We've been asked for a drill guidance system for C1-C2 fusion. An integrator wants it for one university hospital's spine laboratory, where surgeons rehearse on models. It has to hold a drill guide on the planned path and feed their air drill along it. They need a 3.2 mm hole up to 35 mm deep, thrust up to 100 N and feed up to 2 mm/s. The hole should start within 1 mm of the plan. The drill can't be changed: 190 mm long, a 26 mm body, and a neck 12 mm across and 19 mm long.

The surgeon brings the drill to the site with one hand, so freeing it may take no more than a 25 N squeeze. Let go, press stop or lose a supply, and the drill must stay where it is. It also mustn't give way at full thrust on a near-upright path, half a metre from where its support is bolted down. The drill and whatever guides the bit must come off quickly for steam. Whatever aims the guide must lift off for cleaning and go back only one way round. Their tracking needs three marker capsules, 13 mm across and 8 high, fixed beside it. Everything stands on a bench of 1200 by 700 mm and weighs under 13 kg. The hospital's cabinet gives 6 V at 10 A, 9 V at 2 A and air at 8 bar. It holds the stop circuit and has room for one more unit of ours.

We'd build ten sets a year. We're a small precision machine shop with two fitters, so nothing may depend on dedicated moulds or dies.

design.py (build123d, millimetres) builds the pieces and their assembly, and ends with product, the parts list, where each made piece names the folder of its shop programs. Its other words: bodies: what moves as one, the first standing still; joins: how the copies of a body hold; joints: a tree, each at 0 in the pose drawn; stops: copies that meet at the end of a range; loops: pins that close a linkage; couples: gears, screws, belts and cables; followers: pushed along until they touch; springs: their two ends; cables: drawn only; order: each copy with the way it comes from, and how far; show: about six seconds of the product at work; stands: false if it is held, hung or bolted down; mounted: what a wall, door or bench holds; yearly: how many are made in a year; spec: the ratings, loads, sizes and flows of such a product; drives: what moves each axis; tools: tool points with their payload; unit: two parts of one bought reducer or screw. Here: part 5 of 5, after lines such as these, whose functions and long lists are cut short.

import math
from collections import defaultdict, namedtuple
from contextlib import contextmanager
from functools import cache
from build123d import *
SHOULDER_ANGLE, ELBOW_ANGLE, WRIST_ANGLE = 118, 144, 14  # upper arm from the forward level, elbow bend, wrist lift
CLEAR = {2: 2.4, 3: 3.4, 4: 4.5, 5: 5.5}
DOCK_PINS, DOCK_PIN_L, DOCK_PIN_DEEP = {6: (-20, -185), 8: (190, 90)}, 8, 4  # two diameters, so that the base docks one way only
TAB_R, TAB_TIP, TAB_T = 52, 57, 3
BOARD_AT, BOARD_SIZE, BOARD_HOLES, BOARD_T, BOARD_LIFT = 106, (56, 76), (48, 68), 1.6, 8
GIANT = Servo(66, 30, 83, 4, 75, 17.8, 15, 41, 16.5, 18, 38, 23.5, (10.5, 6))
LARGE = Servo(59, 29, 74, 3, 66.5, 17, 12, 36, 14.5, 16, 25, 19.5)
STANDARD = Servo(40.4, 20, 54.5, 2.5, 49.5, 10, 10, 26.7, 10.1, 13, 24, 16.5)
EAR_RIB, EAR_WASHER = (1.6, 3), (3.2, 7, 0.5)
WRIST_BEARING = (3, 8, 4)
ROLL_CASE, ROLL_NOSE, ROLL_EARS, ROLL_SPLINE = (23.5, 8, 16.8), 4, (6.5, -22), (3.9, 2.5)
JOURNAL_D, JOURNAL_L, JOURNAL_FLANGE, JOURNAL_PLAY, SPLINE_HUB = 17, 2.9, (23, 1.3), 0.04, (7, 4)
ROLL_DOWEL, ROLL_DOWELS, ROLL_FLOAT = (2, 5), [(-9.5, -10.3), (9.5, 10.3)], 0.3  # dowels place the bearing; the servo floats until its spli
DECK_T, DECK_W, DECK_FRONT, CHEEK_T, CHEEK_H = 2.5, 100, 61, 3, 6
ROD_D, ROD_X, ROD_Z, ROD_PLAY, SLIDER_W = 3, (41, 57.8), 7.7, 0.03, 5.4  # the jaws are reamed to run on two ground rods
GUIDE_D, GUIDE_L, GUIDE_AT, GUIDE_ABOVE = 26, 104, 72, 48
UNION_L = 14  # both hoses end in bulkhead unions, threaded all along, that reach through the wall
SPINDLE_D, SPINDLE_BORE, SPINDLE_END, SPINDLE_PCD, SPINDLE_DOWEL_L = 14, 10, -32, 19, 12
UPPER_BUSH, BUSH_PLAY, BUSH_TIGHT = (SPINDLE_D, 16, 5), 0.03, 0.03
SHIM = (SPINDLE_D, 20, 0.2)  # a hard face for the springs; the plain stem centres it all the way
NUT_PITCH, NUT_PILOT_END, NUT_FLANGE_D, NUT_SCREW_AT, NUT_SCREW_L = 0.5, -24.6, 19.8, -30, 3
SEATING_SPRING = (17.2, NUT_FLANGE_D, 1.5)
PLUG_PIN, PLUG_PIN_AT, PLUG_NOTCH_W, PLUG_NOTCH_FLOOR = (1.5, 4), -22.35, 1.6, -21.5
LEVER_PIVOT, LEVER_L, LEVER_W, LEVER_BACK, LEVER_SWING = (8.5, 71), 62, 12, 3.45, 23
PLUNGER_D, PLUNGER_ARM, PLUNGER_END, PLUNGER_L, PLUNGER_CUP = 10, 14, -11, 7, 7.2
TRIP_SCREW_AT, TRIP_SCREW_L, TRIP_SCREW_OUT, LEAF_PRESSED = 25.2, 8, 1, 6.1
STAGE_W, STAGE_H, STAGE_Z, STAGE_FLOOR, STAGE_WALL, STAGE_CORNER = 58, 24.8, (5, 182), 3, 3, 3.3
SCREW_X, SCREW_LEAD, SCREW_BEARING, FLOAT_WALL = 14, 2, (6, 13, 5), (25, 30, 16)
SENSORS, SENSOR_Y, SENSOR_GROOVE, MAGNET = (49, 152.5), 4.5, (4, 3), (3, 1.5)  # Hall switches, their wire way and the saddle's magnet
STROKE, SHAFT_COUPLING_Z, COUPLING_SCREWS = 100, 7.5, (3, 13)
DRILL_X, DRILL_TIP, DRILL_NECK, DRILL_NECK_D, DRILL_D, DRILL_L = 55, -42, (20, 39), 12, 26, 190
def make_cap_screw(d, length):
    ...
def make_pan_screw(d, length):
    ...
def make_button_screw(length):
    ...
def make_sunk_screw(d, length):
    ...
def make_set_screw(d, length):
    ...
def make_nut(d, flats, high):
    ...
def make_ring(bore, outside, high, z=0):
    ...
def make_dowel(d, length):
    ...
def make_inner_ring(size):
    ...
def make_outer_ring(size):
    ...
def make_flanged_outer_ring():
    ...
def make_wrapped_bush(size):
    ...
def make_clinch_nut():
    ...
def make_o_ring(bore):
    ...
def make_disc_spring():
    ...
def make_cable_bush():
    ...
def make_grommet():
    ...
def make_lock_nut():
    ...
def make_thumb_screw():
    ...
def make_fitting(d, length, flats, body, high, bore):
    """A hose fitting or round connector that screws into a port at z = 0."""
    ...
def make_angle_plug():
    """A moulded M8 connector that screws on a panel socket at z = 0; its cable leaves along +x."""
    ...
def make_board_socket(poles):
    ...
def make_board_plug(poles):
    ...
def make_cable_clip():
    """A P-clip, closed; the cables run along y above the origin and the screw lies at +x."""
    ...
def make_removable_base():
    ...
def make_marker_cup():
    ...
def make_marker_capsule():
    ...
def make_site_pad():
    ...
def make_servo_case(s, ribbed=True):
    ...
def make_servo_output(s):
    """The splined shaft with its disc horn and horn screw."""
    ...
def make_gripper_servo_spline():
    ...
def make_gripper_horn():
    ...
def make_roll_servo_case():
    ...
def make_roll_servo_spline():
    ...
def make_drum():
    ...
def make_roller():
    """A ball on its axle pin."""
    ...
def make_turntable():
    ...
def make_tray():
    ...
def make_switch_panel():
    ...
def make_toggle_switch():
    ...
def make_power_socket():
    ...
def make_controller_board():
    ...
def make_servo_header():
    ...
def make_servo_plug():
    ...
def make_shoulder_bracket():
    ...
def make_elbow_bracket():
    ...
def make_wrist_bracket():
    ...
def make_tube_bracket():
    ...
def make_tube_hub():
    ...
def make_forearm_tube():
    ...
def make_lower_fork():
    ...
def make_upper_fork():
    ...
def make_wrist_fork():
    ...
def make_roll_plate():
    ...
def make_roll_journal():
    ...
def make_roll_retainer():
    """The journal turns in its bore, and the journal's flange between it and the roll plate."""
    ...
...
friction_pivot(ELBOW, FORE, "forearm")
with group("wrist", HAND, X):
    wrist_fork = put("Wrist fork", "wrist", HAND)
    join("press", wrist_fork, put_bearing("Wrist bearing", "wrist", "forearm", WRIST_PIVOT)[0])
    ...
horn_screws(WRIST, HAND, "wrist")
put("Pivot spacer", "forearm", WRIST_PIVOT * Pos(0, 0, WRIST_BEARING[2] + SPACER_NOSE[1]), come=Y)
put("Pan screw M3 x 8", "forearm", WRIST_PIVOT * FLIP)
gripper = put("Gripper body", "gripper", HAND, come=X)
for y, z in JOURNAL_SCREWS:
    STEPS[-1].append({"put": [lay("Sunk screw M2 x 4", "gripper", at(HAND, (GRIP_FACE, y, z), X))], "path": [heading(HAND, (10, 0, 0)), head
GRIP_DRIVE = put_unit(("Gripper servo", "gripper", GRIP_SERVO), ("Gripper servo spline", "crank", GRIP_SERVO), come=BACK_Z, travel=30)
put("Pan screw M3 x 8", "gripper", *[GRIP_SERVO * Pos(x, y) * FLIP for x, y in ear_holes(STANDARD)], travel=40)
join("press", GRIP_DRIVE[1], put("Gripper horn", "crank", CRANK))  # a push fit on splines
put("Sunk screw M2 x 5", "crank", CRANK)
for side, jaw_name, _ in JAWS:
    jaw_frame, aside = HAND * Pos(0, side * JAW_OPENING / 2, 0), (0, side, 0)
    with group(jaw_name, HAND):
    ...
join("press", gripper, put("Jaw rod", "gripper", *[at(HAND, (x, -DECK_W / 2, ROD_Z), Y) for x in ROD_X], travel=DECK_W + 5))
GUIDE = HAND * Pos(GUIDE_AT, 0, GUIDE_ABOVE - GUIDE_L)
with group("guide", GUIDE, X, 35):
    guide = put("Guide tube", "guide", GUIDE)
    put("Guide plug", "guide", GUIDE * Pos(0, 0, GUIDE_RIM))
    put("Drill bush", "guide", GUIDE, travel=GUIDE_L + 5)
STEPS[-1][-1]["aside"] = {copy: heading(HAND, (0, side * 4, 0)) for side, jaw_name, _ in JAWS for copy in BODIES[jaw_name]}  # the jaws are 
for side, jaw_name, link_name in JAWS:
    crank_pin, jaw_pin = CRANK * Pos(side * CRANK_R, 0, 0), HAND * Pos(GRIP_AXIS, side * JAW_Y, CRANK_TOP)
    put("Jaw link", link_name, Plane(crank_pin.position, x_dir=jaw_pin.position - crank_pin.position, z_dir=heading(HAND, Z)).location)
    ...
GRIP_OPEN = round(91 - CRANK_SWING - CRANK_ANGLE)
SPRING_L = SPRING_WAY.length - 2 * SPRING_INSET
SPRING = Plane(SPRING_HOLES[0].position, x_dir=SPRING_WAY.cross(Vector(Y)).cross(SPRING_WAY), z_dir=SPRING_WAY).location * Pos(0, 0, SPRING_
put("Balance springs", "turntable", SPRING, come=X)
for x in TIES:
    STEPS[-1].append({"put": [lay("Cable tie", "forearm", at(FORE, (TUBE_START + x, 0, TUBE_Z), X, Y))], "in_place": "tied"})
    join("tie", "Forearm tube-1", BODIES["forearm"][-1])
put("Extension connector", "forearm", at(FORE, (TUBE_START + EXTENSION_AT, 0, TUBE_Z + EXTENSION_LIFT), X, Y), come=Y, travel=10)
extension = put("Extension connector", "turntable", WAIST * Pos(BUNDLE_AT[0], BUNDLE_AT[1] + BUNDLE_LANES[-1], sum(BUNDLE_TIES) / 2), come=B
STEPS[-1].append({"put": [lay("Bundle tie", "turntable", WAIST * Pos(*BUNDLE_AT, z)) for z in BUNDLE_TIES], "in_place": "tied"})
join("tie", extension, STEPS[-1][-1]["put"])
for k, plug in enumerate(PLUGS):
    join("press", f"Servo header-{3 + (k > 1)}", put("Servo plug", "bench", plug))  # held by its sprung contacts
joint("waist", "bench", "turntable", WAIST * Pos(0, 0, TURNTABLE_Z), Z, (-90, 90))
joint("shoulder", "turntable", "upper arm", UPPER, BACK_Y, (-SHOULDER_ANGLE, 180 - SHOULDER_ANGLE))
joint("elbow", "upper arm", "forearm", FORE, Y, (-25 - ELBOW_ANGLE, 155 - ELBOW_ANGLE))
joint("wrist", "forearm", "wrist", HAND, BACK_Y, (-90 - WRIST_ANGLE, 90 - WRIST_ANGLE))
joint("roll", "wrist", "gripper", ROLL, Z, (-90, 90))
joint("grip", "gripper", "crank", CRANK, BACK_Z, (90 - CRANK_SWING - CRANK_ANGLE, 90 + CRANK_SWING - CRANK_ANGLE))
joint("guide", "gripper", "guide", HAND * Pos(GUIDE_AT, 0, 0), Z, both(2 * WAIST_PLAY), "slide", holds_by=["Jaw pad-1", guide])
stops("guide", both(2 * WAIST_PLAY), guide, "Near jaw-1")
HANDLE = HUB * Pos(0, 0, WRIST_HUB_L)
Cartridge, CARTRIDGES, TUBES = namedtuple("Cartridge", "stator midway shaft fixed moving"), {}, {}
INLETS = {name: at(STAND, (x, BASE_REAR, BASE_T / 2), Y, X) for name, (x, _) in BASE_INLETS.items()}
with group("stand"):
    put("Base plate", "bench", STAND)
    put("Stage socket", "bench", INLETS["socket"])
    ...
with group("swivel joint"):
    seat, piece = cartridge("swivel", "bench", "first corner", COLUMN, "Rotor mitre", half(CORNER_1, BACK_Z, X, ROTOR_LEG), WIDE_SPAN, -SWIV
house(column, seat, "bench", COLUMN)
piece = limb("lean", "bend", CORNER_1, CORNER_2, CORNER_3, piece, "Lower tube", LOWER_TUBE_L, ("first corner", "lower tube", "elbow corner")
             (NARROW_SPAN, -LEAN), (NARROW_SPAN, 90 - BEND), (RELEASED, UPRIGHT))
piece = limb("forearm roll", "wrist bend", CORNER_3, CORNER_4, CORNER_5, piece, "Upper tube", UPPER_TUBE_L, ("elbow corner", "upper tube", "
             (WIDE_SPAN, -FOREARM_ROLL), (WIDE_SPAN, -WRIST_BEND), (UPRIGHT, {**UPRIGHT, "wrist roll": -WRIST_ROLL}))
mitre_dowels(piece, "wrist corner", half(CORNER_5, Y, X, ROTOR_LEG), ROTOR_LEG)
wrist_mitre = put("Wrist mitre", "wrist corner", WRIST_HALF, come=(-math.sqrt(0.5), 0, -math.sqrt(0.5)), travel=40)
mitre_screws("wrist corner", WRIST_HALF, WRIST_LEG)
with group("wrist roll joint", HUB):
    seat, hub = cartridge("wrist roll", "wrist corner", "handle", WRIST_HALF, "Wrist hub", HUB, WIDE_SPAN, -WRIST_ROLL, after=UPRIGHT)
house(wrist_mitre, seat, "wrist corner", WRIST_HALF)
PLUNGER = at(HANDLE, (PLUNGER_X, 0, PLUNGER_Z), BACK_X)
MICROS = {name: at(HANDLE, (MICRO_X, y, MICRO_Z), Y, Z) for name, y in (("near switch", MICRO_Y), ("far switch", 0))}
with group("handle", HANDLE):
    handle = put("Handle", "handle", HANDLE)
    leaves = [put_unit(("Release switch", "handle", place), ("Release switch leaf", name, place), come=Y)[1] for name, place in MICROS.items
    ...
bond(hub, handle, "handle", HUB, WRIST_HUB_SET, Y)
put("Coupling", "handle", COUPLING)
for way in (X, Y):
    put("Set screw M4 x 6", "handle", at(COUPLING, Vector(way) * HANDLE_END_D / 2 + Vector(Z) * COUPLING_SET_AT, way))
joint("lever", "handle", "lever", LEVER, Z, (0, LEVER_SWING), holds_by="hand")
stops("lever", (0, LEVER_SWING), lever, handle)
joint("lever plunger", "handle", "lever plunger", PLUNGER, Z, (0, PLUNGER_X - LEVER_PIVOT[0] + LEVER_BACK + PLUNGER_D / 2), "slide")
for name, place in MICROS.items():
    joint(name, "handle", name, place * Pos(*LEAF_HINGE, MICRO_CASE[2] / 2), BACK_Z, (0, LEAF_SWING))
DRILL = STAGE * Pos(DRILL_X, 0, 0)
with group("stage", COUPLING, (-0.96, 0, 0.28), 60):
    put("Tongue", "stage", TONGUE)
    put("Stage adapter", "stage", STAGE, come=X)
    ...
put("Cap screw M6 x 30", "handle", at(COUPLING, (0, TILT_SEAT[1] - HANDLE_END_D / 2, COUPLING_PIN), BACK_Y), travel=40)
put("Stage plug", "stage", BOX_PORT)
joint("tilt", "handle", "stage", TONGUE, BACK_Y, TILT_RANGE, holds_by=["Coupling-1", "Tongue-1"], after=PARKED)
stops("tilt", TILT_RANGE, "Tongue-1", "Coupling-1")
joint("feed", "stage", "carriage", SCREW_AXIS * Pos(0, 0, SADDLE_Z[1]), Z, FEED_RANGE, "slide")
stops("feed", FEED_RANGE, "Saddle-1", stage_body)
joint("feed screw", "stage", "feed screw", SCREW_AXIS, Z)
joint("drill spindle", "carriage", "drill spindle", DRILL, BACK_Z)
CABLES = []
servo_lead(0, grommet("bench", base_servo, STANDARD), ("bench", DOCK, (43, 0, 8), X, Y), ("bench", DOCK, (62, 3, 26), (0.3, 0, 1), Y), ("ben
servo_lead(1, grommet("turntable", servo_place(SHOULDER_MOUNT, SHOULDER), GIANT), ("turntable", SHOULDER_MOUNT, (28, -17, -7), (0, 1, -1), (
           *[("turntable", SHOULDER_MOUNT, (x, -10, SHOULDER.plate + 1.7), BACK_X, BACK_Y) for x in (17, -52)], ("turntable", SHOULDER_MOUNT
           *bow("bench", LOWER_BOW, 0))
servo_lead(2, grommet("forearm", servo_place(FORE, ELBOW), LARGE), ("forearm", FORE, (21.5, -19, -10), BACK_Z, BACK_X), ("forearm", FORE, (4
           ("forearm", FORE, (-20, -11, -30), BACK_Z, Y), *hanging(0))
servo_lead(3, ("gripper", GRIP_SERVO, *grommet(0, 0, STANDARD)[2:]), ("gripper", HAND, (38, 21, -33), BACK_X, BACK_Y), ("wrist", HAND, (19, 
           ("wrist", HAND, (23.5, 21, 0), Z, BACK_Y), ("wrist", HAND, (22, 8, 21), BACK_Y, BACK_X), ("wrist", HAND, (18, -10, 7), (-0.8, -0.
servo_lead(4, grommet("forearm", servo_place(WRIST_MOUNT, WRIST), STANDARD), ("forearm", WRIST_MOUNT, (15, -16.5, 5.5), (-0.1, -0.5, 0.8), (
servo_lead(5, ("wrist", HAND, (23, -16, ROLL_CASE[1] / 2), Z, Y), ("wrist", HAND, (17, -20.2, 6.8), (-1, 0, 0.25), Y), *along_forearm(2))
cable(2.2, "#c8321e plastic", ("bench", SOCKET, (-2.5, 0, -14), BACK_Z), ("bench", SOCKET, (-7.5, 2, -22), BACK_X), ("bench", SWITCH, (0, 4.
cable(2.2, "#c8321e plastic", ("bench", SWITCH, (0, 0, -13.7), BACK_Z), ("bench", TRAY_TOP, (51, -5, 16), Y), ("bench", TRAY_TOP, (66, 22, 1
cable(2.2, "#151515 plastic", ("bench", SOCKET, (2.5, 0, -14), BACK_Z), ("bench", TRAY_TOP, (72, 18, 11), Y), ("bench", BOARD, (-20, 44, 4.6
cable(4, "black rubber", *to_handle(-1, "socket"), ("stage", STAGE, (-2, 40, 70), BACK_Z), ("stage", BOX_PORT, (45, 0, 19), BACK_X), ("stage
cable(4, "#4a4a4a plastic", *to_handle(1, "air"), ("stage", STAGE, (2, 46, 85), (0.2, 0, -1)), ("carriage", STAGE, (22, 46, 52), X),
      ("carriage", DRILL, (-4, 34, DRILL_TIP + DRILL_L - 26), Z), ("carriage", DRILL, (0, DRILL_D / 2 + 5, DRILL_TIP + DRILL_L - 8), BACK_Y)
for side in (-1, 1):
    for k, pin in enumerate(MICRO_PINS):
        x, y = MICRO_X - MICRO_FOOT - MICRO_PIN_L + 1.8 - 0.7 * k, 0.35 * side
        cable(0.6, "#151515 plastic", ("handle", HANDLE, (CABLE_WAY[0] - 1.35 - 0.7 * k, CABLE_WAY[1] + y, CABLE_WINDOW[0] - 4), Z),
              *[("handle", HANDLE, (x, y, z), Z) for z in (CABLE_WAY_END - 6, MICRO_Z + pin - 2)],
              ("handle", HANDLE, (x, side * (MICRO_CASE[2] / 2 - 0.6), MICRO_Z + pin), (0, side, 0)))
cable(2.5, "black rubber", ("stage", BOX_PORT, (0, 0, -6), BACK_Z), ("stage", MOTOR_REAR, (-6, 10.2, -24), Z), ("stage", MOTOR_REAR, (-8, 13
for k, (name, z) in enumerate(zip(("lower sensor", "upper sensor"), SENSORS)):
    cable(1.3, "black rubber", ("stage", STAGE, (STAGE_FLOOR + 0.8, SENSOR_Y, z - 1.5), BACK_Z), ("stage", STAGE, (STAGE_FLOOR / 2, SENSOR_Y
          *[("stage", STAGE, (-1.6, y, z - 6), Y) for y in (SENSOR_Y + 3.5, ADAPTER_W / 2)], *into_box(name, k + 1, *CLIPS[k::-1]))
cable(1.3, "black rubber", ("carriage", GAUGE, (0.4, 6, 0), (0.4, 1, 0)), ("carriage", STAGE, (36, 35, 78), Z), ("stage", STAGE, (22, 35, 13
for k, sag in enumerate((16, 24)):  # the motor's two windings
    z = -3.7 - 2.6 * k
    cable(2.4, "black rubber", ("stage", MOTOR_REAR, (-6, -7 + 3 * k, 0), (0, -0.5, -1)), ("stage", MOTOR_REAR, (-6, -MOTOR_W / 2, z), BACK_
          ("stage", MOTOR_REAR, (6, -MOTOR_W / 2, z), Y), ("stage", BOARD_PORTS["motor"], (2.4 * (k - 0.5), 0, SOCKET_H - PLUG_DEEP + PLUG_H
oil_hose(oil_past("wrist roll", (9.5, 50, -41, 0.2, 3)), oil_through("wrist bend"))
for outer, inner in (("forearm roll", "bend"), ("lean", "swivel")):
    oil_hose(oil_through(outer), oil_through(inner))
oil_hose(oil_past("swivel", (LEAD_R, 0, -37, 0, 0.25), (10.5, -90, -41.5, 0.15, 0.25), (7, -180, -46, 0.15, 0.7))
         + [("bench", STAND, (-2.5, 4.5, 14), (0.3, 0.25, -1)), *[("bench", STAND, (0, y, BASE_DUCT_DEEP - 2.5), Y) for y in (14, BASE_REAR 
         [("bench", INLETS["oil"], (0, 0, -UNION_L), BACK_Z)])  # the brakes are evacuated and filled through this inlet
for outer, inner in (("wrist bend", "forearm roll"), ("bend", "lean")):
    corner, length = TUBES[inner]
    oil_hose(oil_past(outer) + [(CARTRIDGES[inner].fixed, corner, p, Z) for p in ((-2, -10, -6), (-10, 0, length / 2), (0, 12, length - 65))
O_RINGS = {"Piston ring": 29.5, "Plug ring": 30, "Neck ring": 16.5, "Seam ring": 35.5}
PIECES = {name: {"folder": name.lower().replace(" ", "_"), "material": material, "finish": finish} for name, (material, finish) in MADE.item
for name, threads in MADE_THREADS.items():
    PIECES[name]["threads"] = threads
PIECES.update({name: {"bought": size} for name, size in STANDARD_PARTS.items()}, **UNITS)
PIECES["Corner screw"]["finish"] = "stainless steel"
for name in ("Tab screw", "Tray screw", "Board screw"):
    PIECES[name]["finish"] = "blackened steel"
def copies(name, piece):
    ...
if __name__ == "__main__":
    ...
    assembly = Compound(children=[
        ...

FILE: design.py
        *copies("Docking pin", make_dowel(min(DOCK_PINS), DOCK_PIN_L)),  # Docking pin
        *copies("Large docking pin", make_dowel(max(DOCK_PINS), DOCK_PIN_L)),  # Large docking pin
        *copies("Insert M4", make_ring(4, 5, 6, -6)),  # Insert M4
        *copies("Marker cup", make_marker_cup()),  # Marker cup
        *copies("Marker capsule", make_marker_capsule()),  # Marker capsule
        *copies("Removable base", make_removable_base()),  # Removable base
        *copies("Base insert", make_ring(3, 4, 4, -4)),  # Base insert
        *copies("Thumb screw", make_thumb_screw()),  # Thumb screw
        *copies("Site pad", make_site_pad()),  # Site pad
        *copies("Drum", make_drum()),  # Drum
        *copies("Base servo", make_servo_case(STANDARD)),  # Base servo
        *copies("Base servo output", make_servo_output(STANDARD)),  # Base servo output
        *copies("Ear tapping screw", make_pan_screw(2.9, 9.5)),  # Ear tapping screw
        *copies("Roller", make_roller()),  # Roller
        *copies("Tray spacer", make_ring(3.2, 6, TAB_T)),  # Tray spacer
        *copies("Tray", make_tray()),  # Tray
        *copies("Insert M3", make_ring(3, 4, 3, -3)),  # Insert M3
        *copies("Tab screw", make_button_screw(8)),  # Tab screw
        *copies("Tray screw", make_button_screw(10)),  # Tray screw
        *copies("Board spacer", make_ring(3.2, 6, BOARD_LIFT)),  # Board spacer
        *copies("Controller board", make_controller_board()),  # Controller board
        *copies("Servo header", make_servo_header()),  # Servo header
        *copies("Board screw", make_button_screw(20)),  # Board screw
        *copies("Switch panel", make_switch_panel()),  # Switch panel
        *copies("Pan screw M3 x 5", make_pan_screw(3, 5)),  # Pan screw M3 x 5
        *copies("Toggle switch", make_toggle_switch()),  # Toggle switch
        *copies("Switch nut", make_nut(6, 8, 1.8)),  # Switch nut
        *copies("Power socket", make_power_socket()),  # Power socket
        *copies("Socket nut", make_nut(8, 10, 2)),  # Socket nut
        *copies("Turntable", make_turntable()),  # Turntable
        *copies("Shoulder bracket", make_shoulder_bracket()),  # Shoulder bracket
        *copies("Turntable screw", make_pan_screw(2.2, 9.5)),  # Turntable screw
        *copies("Clinch nut", make_clinch_nut()),  # Clinch nut
        *copies("Shoulder servo", make_servo_case(GIANT)),  # Shoulder servo
        *copies("Shoulder servo output", make_servo_output(GIANT)),  # Shoulder servo output
        *copies("Ear washer", make_ring(*EAR_WASHER)),  # Ear washer
        *copies("Pan screw M3 x 10", make_pan_screw(3, 10)),  # Pan screw M3 x 10
        *copies("Nut M3", make_nut(3, 5.5, 2.4)),  # Nut M3
        *copies("Lower fork", make_lower_fork()),  # Lower fork
        *copies("Upper fork", make_upper_fork()),  # Upper fork
        *copies("Pan screw M3 x 8", make_pan_screw(3, 8)),  # Pan screw M3 x 8
        *copies("Horn screw", make_pan_screw(2.2, 6.5)),  # Horn screw
        *copies("Friction disc", make_friction_disc()),  # Friction disc
        *copies("Wave washer", make_ring(6.4, 12, 0.5)),  # Wave washer
        *copies("Pivot bush", make_pivot_bush()),  # Pivot bush
        *copies("Forearm tube", make_forearm_tube()),  # Forearm tube
        *copies("Tube bracket", make_tube_bracket()),  # Tube bracket
        *copies("Tube hub", make_tube_hub()),  # Tube hub
        *copies("Pan screw M2 x 4", make_pan_screw(2, 4)),  # Pan screw M2 x 4
        *copies("Elbow bracket", make_elbow_bracket()),  # Elbow bracket
        *copies("Pan screw M2 x 6", make_pan_screw(2, 6)),  # Pan screw M2 x 6
        *copies("Nut M2", make_nut(2, 4, 1.6)),  # Nut M2
        *copies("Wrist bracket", make_wrist_bracket()),  # Wrist bracket
        *copies("Button screw M3 x 10", make_button_screw(10)),  # Button screw M3 x 10
        *copies("Elbow servo", make_servo_case(LARGE)),  # Elbow servo
        *copies("Elbow servo output", make_servo_output(LARGE)),  # Elbow servo output
        *copies("Wrist servo", make_servo_case(STANDARD)),  # Wrist servo
        *copies("Wrist servo output", make_servo_output(STANDARD)),  # Wrist servo output
        *copies("Wrist fork", make_wrist_fork()),  # Wrist fork
        *copies("Wrist bearing outer ring", make_flanged_outer_ring()),  # Wrist bearing outer ring
        *copies("Wrist bearing inner ring", make_inner_ring(WRIST_BEARING)),  # Wrist bearing inner ring
        *copies("Roll plate", make_roll_plate()),  # Roll plate
        *copies("Roll dowel", make_dowel(*ROLL_DOWEL)),  # Roll dowel
        *copies("Roll servo", make_roll_servo_case()),  # Roll servo
        *copies("Roll servo spline", make_roll_servo_spline()),  # Roll servo spline
        *copies("Pan screw M2 x 5", make_pan_screw(2, 5)),  # Pan screw M2 x 5
        *copies("Pivot spacer", make_pivot_spacer()),  # Pivot spacer
        *copies("Gripper body", make_gripper_body()),  # Gripper body
        *copies("Roll journal", make_roll_journal()),  # Roll journal
        *copies("Spline hub", make_ring(ROLL_SPLINE[0], *SPLINE_HUB)),  # Spline hub
        *copies("Roll retainer", make_roll_retainer()),  # Roll retainer
        *copies("Sunk screw M2 x 4", make_sunk_screw(2, 4)),  # Sunk screw M2 x 4
        *copies("Sunk screw M2 x 5", make_sunk_screw(2, 5)),  # Sunk screw M2 x 5
        *copies("Gripper servo", make_servo_case(STANDARD, ribbed=False)),  # Gripper servo
        *copies("Gripper servo spline", make_gripper_servo_spline()),  # Gripper servo spline
        *copies("Gripper horn", make_gripper_horn()),  # Gripper horn
        *copies("Near jaw", make_near_jaw()),  # Near jaw
        *copies("Insert M2", make_ring(2, 3, 3, -3)),  # Insert M2
        *copies("Jaw pad", make_jaw_pad()),  # Jaw pad
        *copies("Jaw rod", make_dowel(ROD_D, DECK_W)),  # Jaw rod
        *copies("Jaw link", make_jaw_link()),  # Jaw link
        *copies("Link screw", make_link_screw()),  # Link screw
        *copies("Far jaw", make_far_jaw()),  # Far jaw
        *copies("Balance springs", make_balance_springs(SPRING_L)),  # Balance springs
        *copies("Cable tie", make_cable_tie()),  # Cable tie
        *copies("Extension connector", make_extension_connector()),  # Extension connector
        *copies("Bundle tie", make_bundle_tie()),  # Bundle tie
        *copies("Servo plug", make_servo_plug()),  # Servo plug
        *copies("Base plate", make_base_plate()),  # Base plate

        *copies("Stage socket", make_fitting(8, 6, 10, 8, 10, 5)),  # Stage socket
        *copies("Oil inlet", make_fitting(6, UNION_L, 9, 8, 14, 1)),  # Oil inlet
        *copies("Air inlet", make_fitting(8, UNION_L, 10, 9.8, 14, 3)),  # Air inlet
        *copies("Foot", make_foot()),  # Foot
        *copies("Column", make_column()),  # Column
        *copies("Cap screw M5 x 25", make_cap_screw(5, 25)),  # Cap screw M5 x 25
        *copies("Cone seat", make_cone_seat()),  # Cone seat
        *copies("Upper bush", make_wrapped_bush(UPPER_BUSH)),  # Upper bush
        *copies("Cone lining", make_cone_lining()),  # Cone lining
        *copies("Spindle", make_spindle()),  # Spindle
        *copies("Disc spring", make_disc_spring()),  # Disc spring
        *copies("Shim", make_ring(*SHIM)),  # Shim
        *copies("Brake piston", make_brake_piston()),  # Brake piston
        *copies("Piston ring", make_o_ring(O_RINGS["Piston ring"])),  # Piston ring
        *copies("Plug ring", make_o_ring(O_RINGS["Plug ring"])),  # Plug ring
        *copies("Seam ring", make_o_ring(O_RINGS["Seam ring"])),  # Seam ring
        *copies("Neck ring", make_o_ring(O_RINGS["Neck ring"])),  # Neck ring
        *copies("Brake nut", make_brake_nut()),  # Brake nut
        *copies("Set screw M2 x 3", make_set_screw(2, NUT_SCREW_L)),  # Set screw M2 x 3
        *copies("Seating spring", make_ring(*SEATING_SPRING)),  # Seating spring
        *copies("Cylinder plug", make_cylinder_plug()),  # Cylinder plug
        *copies("Plug pin", make_dowel(PLUG_PIN[0] + 0.06, PLUG_PIN[1])),  # Plug pin
        *copies("Ring nut", make_ring_nut()),  # Ring nut
        *copies("Sunk screw M3 x 5", make_sunk_screw(3, 5)),  # Sunk screw M3 x 5
        *copies("Oil tee", make_oil_banjo(-1, 1)),  # Oil tee
        *copies("Oil elbow", make_oil_banjo(-1)),  # Oil elbow
        *copies("Spindle dowel", make_dowel(3, SPINDLE_DOWEL_L)),  # Spindle dowel
        *copies("Wide stop disc", make_wide_stop_disc()),  # Wide stop disc
        *copies("Rotor mitre", make_rotor_mitre()),  # Rotor mitre
        *copies("Cap screw M3 x 10", make_cap_screw(3, 10)),  # Cap screw M3 x 10
        *copies("Cable bush", make_cable_bush()),  # Cable bush
        *copies("Set screw M4 x 4", make_set_screw(4, 4)),  # Set screw M4 x 4
        *copies("Corner dowel", make_dowel(3, 6)),  # Corner dowel
        *copies("Narrow stop disc", make_narrow_stop_disc()),  # Narrow stop disc
        *copies("Rotor mitre cap", make_rotor_mitre_cap()),  # Rotor mitre cap
        *copies("Corner screw", make_cap_screw(4, 16)),  # Corner screw
        *copies("Lower tube", make_lower_tube()),  # Lower tube
        *copies("Tube mitre", make_tube_mitre()),  # Tube mitre
        *copies("Stator mitre", make_stator_mitre()),  # Stator mitre
        *copies("Upper tube", make_upper_tube()),  # Upper tube
        *copies("Wrist mitre", make_wrist_mitre()),  # Wrist mitre
        *copies("Wrist hub", make_wrist_hub()),  # Wrist hub
        *copies("Handle", make_handle()),  # Handle
        *copies("Release switch", make_release_switch()),  # Release switch
        *copies("Release switch leaf", make_release_switch_leaf()),  # Release switch leaf
        *copies("Set screw M3 x 8", make_set_screw(3, TRIP_SCREW_L)),  # Set screw M3 x 8
        *copies("Cap screw M2 x 16", make_cap_screw(2, 16)),  # Cap screw M2 x 16
        *copies("Lever spring", make_lever_spring()),  # Lever spring
        *copies("Lever plunger", make_lever_plunger()),  # Lever plunger
        *copies("Lever", make_lever()),  # Lever
        *copies("Lever pin", make_dowel(3, 26)),  # Lever pin
        *copies("Coupling key", make_coupling_key()),  # Coupling key
        *copies("Coupling", make_coupling()),  # Coupling
        *copies("Set screw M4 x 6", make_set_screw(4, 6)),  # Set screw M4 x 6
        *copies("Tongue", make_tongue()),  # Tongue
        *copies("Stage adapter", make_stage_adapter()),  # Stage adapter
        *copies("Cap screw M5 x 12", make_cap_screw(5, 12)),  # Cap screw M5 x 12
        *copies("Stage body", make_stage_body()),  # Stage body
        *copies("Sunk screw M4 x 10", make_sunk_screw(4, 10)),  # Sunk screw M4 x 10
        *copies("Limit sensor", make_chip(1.5, 4, 3)),  # Limit sensor
        *copies("Wire sleeve", make_ring(2.2, CLEAR[3] + 0.1, STAGE_FLOOR)),  # Wire sleeve
        *copies("Rail", make_rail()),  # Rail
        *copies("Rail block", make_rail_block()),  # Rail block
        *copies("Cap screw M2 x 5", make_cap_screw(2, 5)),  # Cap screw M2 x 5
        *copies("Screw bearing outer ring", make_outer_ring(SCREW_BEARING)),  # Screw bearing outer ring
        *copies("Screw bearing inner ring", make_inner_ring(SCREW_BEARING)),  # Screw bearing inner ring
        *copies("Saddle", make_saddle()),  # Saddle
        *copies("Magnet", make_dowel(*MAGNET)),  # Magnet
        *copies("Ball screw", make_ball_screw()),  # Ball screw
        *copies("Ball nut", make_ball_nut()),  # Ball nut
        *copies("Cap screw M3 x 12", make_cap_screw(3, 12)),  # Cap screw M3 x 12
        *copies("End cap", make_end_cap()),  # End cap
        *copies("Bearing retainer", make_bearing_retainer()),  # Bearing retainer
        *copies("Button screw M3 x 6", make_button_screw(6)),  # Button screw M3 x 6
        *copies("Cap screw M3 x 20", make_cap_screw(3, 20)),  # Cap screw M3 x 20
        *copies("Lock nut", make_lock_nut()),  # Lock nut
        *copies("Shaft coupling", make_shaft_coupling()),  # Shaft coupling
        *copies("Motor stator", make_motor_stator()),  # Motor stator
        *copies("Motor rotor", make_motor_rotor()),  # Motor rotor
        *copies("Motor front cap", make_motor_caps(False)),  # Motor front cap
        *copies("Motor rear cap", make_motor_caps(True)),  # Motor rear cap
        *copies("Motor plate", make_motor_plate()),  # Motor plate
        *copies("Sunk screw M3 x 8", make_sunk_screw(3, 8)),  # Sunk screw M3 x 8
        *copies("Set screw M3 x 4", make_set_screw(3, 4)),  # Set screw M3 x 4
        *copies("Driver box", make_driver_box()),  # Driver box
        *copies("Grommet", make_grommet()),  # Grommet
        *copies("Box socket", make_fitting(8, 6, 10, 8, 10, 5)),  # Box socket
        *copies("Box socket nut", make_nut(8, 10, 2)),  # Box socket nut
        *copies("Stage plug", make_angle_plug()),  # Stage plug
        *copies("Driver board", make_driver_board()),  # Driver board
        *copies("Board socket 3 poles", make_board_socket(3)),  # Board socket 3 poles
        *copies("Board plug 3 poles", make_board_plug(3)),  # Board plug 3 poles
        *copies("Board socket 4 poles", make_board_socket(4)),  # Board socket 4 poles
        *copies("Board plug 4 poles", make_board_plug(4)),  # Board plug 4 poles
        *copies("Board socket 5 poles", make_board_socket(5)),  # Board socket 5 poles
        *copies("Board plug 5 poles", make_board_plug(5)),  # Board plug 5 poles
        *copies("Board socket 6 poles", make_board_socket(6)),  # Board socket 6 poles
        *copies("Board plug 6 poles", make_board_plug(6)),  # Board plug 6 poles
        *copies("Cable clip", make_cable_clip()),  # Cable clip
        *copies("Cap screw M3 x 45", make_cap_screw(3, 45)),  # Cap screw M3 x 45
        *copies("Feed knob", make_feed_knob()),  # Feed knob
        *copies("Set screw M2 x 2", make_set_screw(2, 2)),  # Set screw M2 x 2
        *copies("Stage cover", make_stage_cover()),  # Stage cover
        *copies("Button screw M3 x 5", make_button_screw(5)),  # Button screw M3 x 5
        *copies("Stage table", make_stage_table()),  # Stage table
        *copies("Cap screw M3 x 8", make_cap_screw(3, 8)),  # Cap screw M3 x 8
        *copies("Drill mount", make_drill_mount()),  # Drill mount
        *copies("Strain bridge", make_chip(0.8, 12, 5)),  # Strain bridge
        *copies("Drill body", make_drill_body()),  # Drill body
        *copies("Drill chuck", make_drill_chuck()),  # Drill chuck
        *copies("Drill nose", make_drill_nose()),  # Drill nose
        *copies("Drill band", make_drill_band()),  # Drill band
        *copies("Cap screw M3 x 25", make_cap_screw(3, 25)),  # Cap screw M3 x 25
        *copies("Cap screw M6 x 30", make_cap_screw(6, 30)),  # Cap screw M6 x 30
        *copies("Guide tube", make_guide_tube()),  # Guide tube
        *copies("Guide plug", make_guide_plug()),  # Guide plug
        *copies("Drill bush", make_drill_bush()),  # Drill bush
    ])


def off_path(tool, turns, distance):
    """How far an arm's turns leave two points of its tool's axis from their places, a distance up the path."""
    move = Pos(0, 0, -distance - (GUIDE.inverse() * tool).position.Z) * GUIDE.inverse()
    for j in (j for j in JOINTS if j["name"] in turns):
        axis = at(WORLD, j["at"], j["axis"])
        move = move * axis * Rot(0, 0, turns[j["name"]]) * axis.inverse()
    return [*(move * tool).position, *(move * tool * Pos(0, 0, GUIDE_L)).position][:5]


def along_path(tool, names, distances):
    """The poses that take a tool straight along the path: Newton's method, with the smallest turns."""
    turns, dot = dict.fromkeys(names, 0), lambda a, b: sum(u * v for u, v in zip(a[:-1], b))
    for distance in distances:
        for _ in range(4):
            rows, nudged = [], [off_path(tool, {**turns, name: turns[name] + 0.01}, distance) for name in names]
            for miss, *others in zip(off_path(tool, turns, distance), *nudged):
                row = [(other - miss) / 0.01 for other in others] + [miss]
                for done in rows:
                    row = [a - b * dot(row, done) / dot(done, done) for a, b in zip(row, done)]
                rows.append(row)
                turns = {name: turns[name] - slope * row[-1] / dot(row, row) for name, slope in zip(names, row)}
        yield {name: round(turn, 3) for name, turn in turns.items()}


def glide(poses):
    return [{"move": pose, "seconds": 0.03, "steady": True} for pose in poses]


# As drawn, drill and guide are lined up above the site. For work the guide goes down the path to 10 mm from the bone, and the released arm
# threads a bit 3.2 x 195 into it; the stroke then drills 42 deep. After the feed has backed out, the arm draws the bit straight up
# until it is 14 mm clear of the guide, and only then does anything move sideways. The bit is a consumable
GUIDE_DOWN, DRILL_DOWN, PATH_STEP = 50, 70, 5
GUIDE_PATH = list(along_path(GUIDE, ("waist", "shoulder", "elbow", "wrist", "roll"), range(0, -GUIDE_DOWN - 1, -PATH_STEP)))
DRILL_PATH = list(along_path(DRILL, tuple(CARTRIDGES), range(0, -DRILL_DOWN - 1, -PATH_STEP)))
SWUNG_CLEAR = {"swivel": -14, "lean": 20, "bend": 10, "forearm roll": -15, "wrist bend": 18, "wrist roll": -20}
CARRYING = {"waist": 60, "shoulder": -15, "elbow": -15, "wrist": 20, "roll": 35}
SET_SHOULDER, SET_ELBOW = 86, 144.7  # with the hand level, the guide then stands on the removable base
SET_DOWN = {"waist": 85, "shoulder": SET_SHOULDER - SHOULDER_ANGLE, "elbow": SET_ELBOW - ELBOW_ANGLE, "wrist": SET_ELBOW - SET_SHOULDER - WRIST_ANGLE, "roll": 0}

product = {
    "name": "Drill guidance system for C1-C2 fusion",
    "yearly": 10,
    "pieces": PIECES,
    "bodies": dict(BODIES),
    "joins": JOINS,
    "joints": JOINTS,
    "stops": STOPS,
    "loops": LOOPS,
    "couples": [{"follows": "feed screw", "drive": "feed", "ratio": -360 / SCREW_LEAD, "between": BALL_SCREW, "unit": True}],
    "followers": [{"joint": "lever plunger", "between": [plunger, lever], "toward": -1},
                  *[{"joint": name, "between": [leaf, screw], "toward": -1} for name, leaf, screw in zip(MICROS, leaves, trip_screws)]],
    "springs": [{"copy": "Balance springs-1", "from": ["turntable", point(SPRING)], "to": ["forearm", point(SPRING, z=SPRING_L)]},
                {"copy": "Lever spring-1", "from": ["handle", point(HANDLE, PLUNGER_END, 0, PLUNGER_Z)], "to": ["lever plunger", point(PLUNGER)]}],
    # Hobby servos are sold by their stall torque alone: that is the peak, and they bear a third of it in steady use
    "drives": [{"joint": "waist", "by": WAIST_DRIVE, "rated": 0.2, "peak": 0.59, "speed": 330},
               {"joint": "shoulder", "by": SHOULDER_DRIVE, "rated": 0.8, "peak": 2.4, "speed": 430},
               {"joint": "elbow", "by": ELBOW_DRIVE, "rated": 0.43, "peak": 1.3, "speed": 260},
               {"joint": "wrist", "by": WRIST_DRIVE, "rated": 0.31, "peak": 0.94, "speed": 300},
               {"joint": "roll", "by": ROLL_DRIVE, "rated": 0.13, "peak": 0.38, "speed": 400},
               {"joint": "grip", "by": GRIP_DRIVE, "rated": 0.13, "peak": 0.4, "speed": 375},
               {"joint": "feed", "by": motor[:2], "rated": 100, "peak": 200, "speed": 2},
               {"joint": "drill spindle", "by": drill_unit[:2], "rated": 0.1, "peak": 0.2, "speed": 36000}],
    "tools": [{"on": "Gripper body-1", "at": point(HAND, GUIDE_AT), "payload_kg": 0.28},
              {"on": "Drill nose-1", "at": point(DRILL, z=DRILL_TIP), "payload_kg": 0.05}],
    # Rails, all from the cabinet and behind its stop contactor: 6 V, 10 A by socket, toggle switch, fuse and a MOSFET on the controller to the servos;
    #   9 V, 2 A to the socket in the base plate; air at 8 bar to its inlet. The controller's 3.3 V comes from the USB lead or the 6 V, whichever is live.
    # The stop button drops the contactor, vents the air, and opens the stop loop at J12 of the controller, whose MOSFET then cuts all six servos.
    # Six servos, 8.9 A if all stall: each has its own bridge and potentiometer, and a three-wire lead to channels 11 to 16 of the controller.
    # Stepper: two wire pairs to the DRV8848 on the driver board, at 0.33 A; six cores of the arm's cable feed and command it, with plus and minus doubled.
    # Two Hall limit switches and the strain bridge, one lead and plug each: to the driver board's ATtiny and HX711. Drill: one polyurethane air hose, 4 x 2.5, for 10 bar and bends of 10.
    # Six brakes: one PEEK hose, 1.6 x 0.75, teed from joint to joint, from the cabinet's air-over-oil booster (7 to 210 bar). Each of the two release
    #   switches has its three contacts on three cores of the arm's cable, to one channel of a two-channel safety relay. That opens two monitored valves
    #   in series only while both switches have changed over together, the feed stands and the drill's air is vented; a stuck contact or chafed core
    #   makes the channels disagree, and the relay stays off. Either valve, dropped by the lever or the stop, opens the hose to the reservoir and all joints lock.
    "cables": CABLES,
    "order": STEPS[0],
    "show": [{"move": {"feed": STROKE}, "seconds": 0.5},
             *glide(GUIDE_PATH[1:]),
             {"move": {"lever": LEVER_SWING}, "seconds": 0.2},
             *glide(DRILL_PATH[1:]),
             {"move": {"lever": 0}, "seconds": 0.2},
             {"move": {"feed": 0, "drill spindle": 2160}, "seconds": 1.2, "steady": True},
             {"move": {"feed": STROKE}, "seconds": 0.5},
             {"move": {"lever": LEVER_SWING}, "seconds": 0.2},
             *glide(DRILL_PATH[-2::-1]),
             {"move": SWUNG_CLEAR, "seconds": 0.6},
             {"move": {**GUIDE_PATH[0], "lever": 0}, "seconds": 0.3},
             {"move": CARRYING, "seconds": 0.6},
             {"move": SET_DOWN, "seconds": 0.5},
             {"move": {"grip": GRIP_OPEN}, "seconds": 0.3}],
    "stands": False,
    "mounted": ["Base plate-1", "Fiducial base-1", "Site pad-1"],
    "spec": {"grams": 11500, "volts": 6,
             "loads": [{"on": "Drill nose-1", "newtons": 100, "way": heading(DRILL, Z), "at": point(DRILL, z=DRILL_NECK[0] - 40)}],
             "flows": [{"of": "oil", "bar": 210, "in": point(INLETS["oil"], z=12), "out": point(INLETS["oil"], z=2 - UNION_L), "bore": 0.75},
                       {"of": "air", "bar": 8, "in": point(INLETS["air"], z=12), "out": point(INLETS["air"], z=2 - UNION_L), "bore": 2.5}]},
}
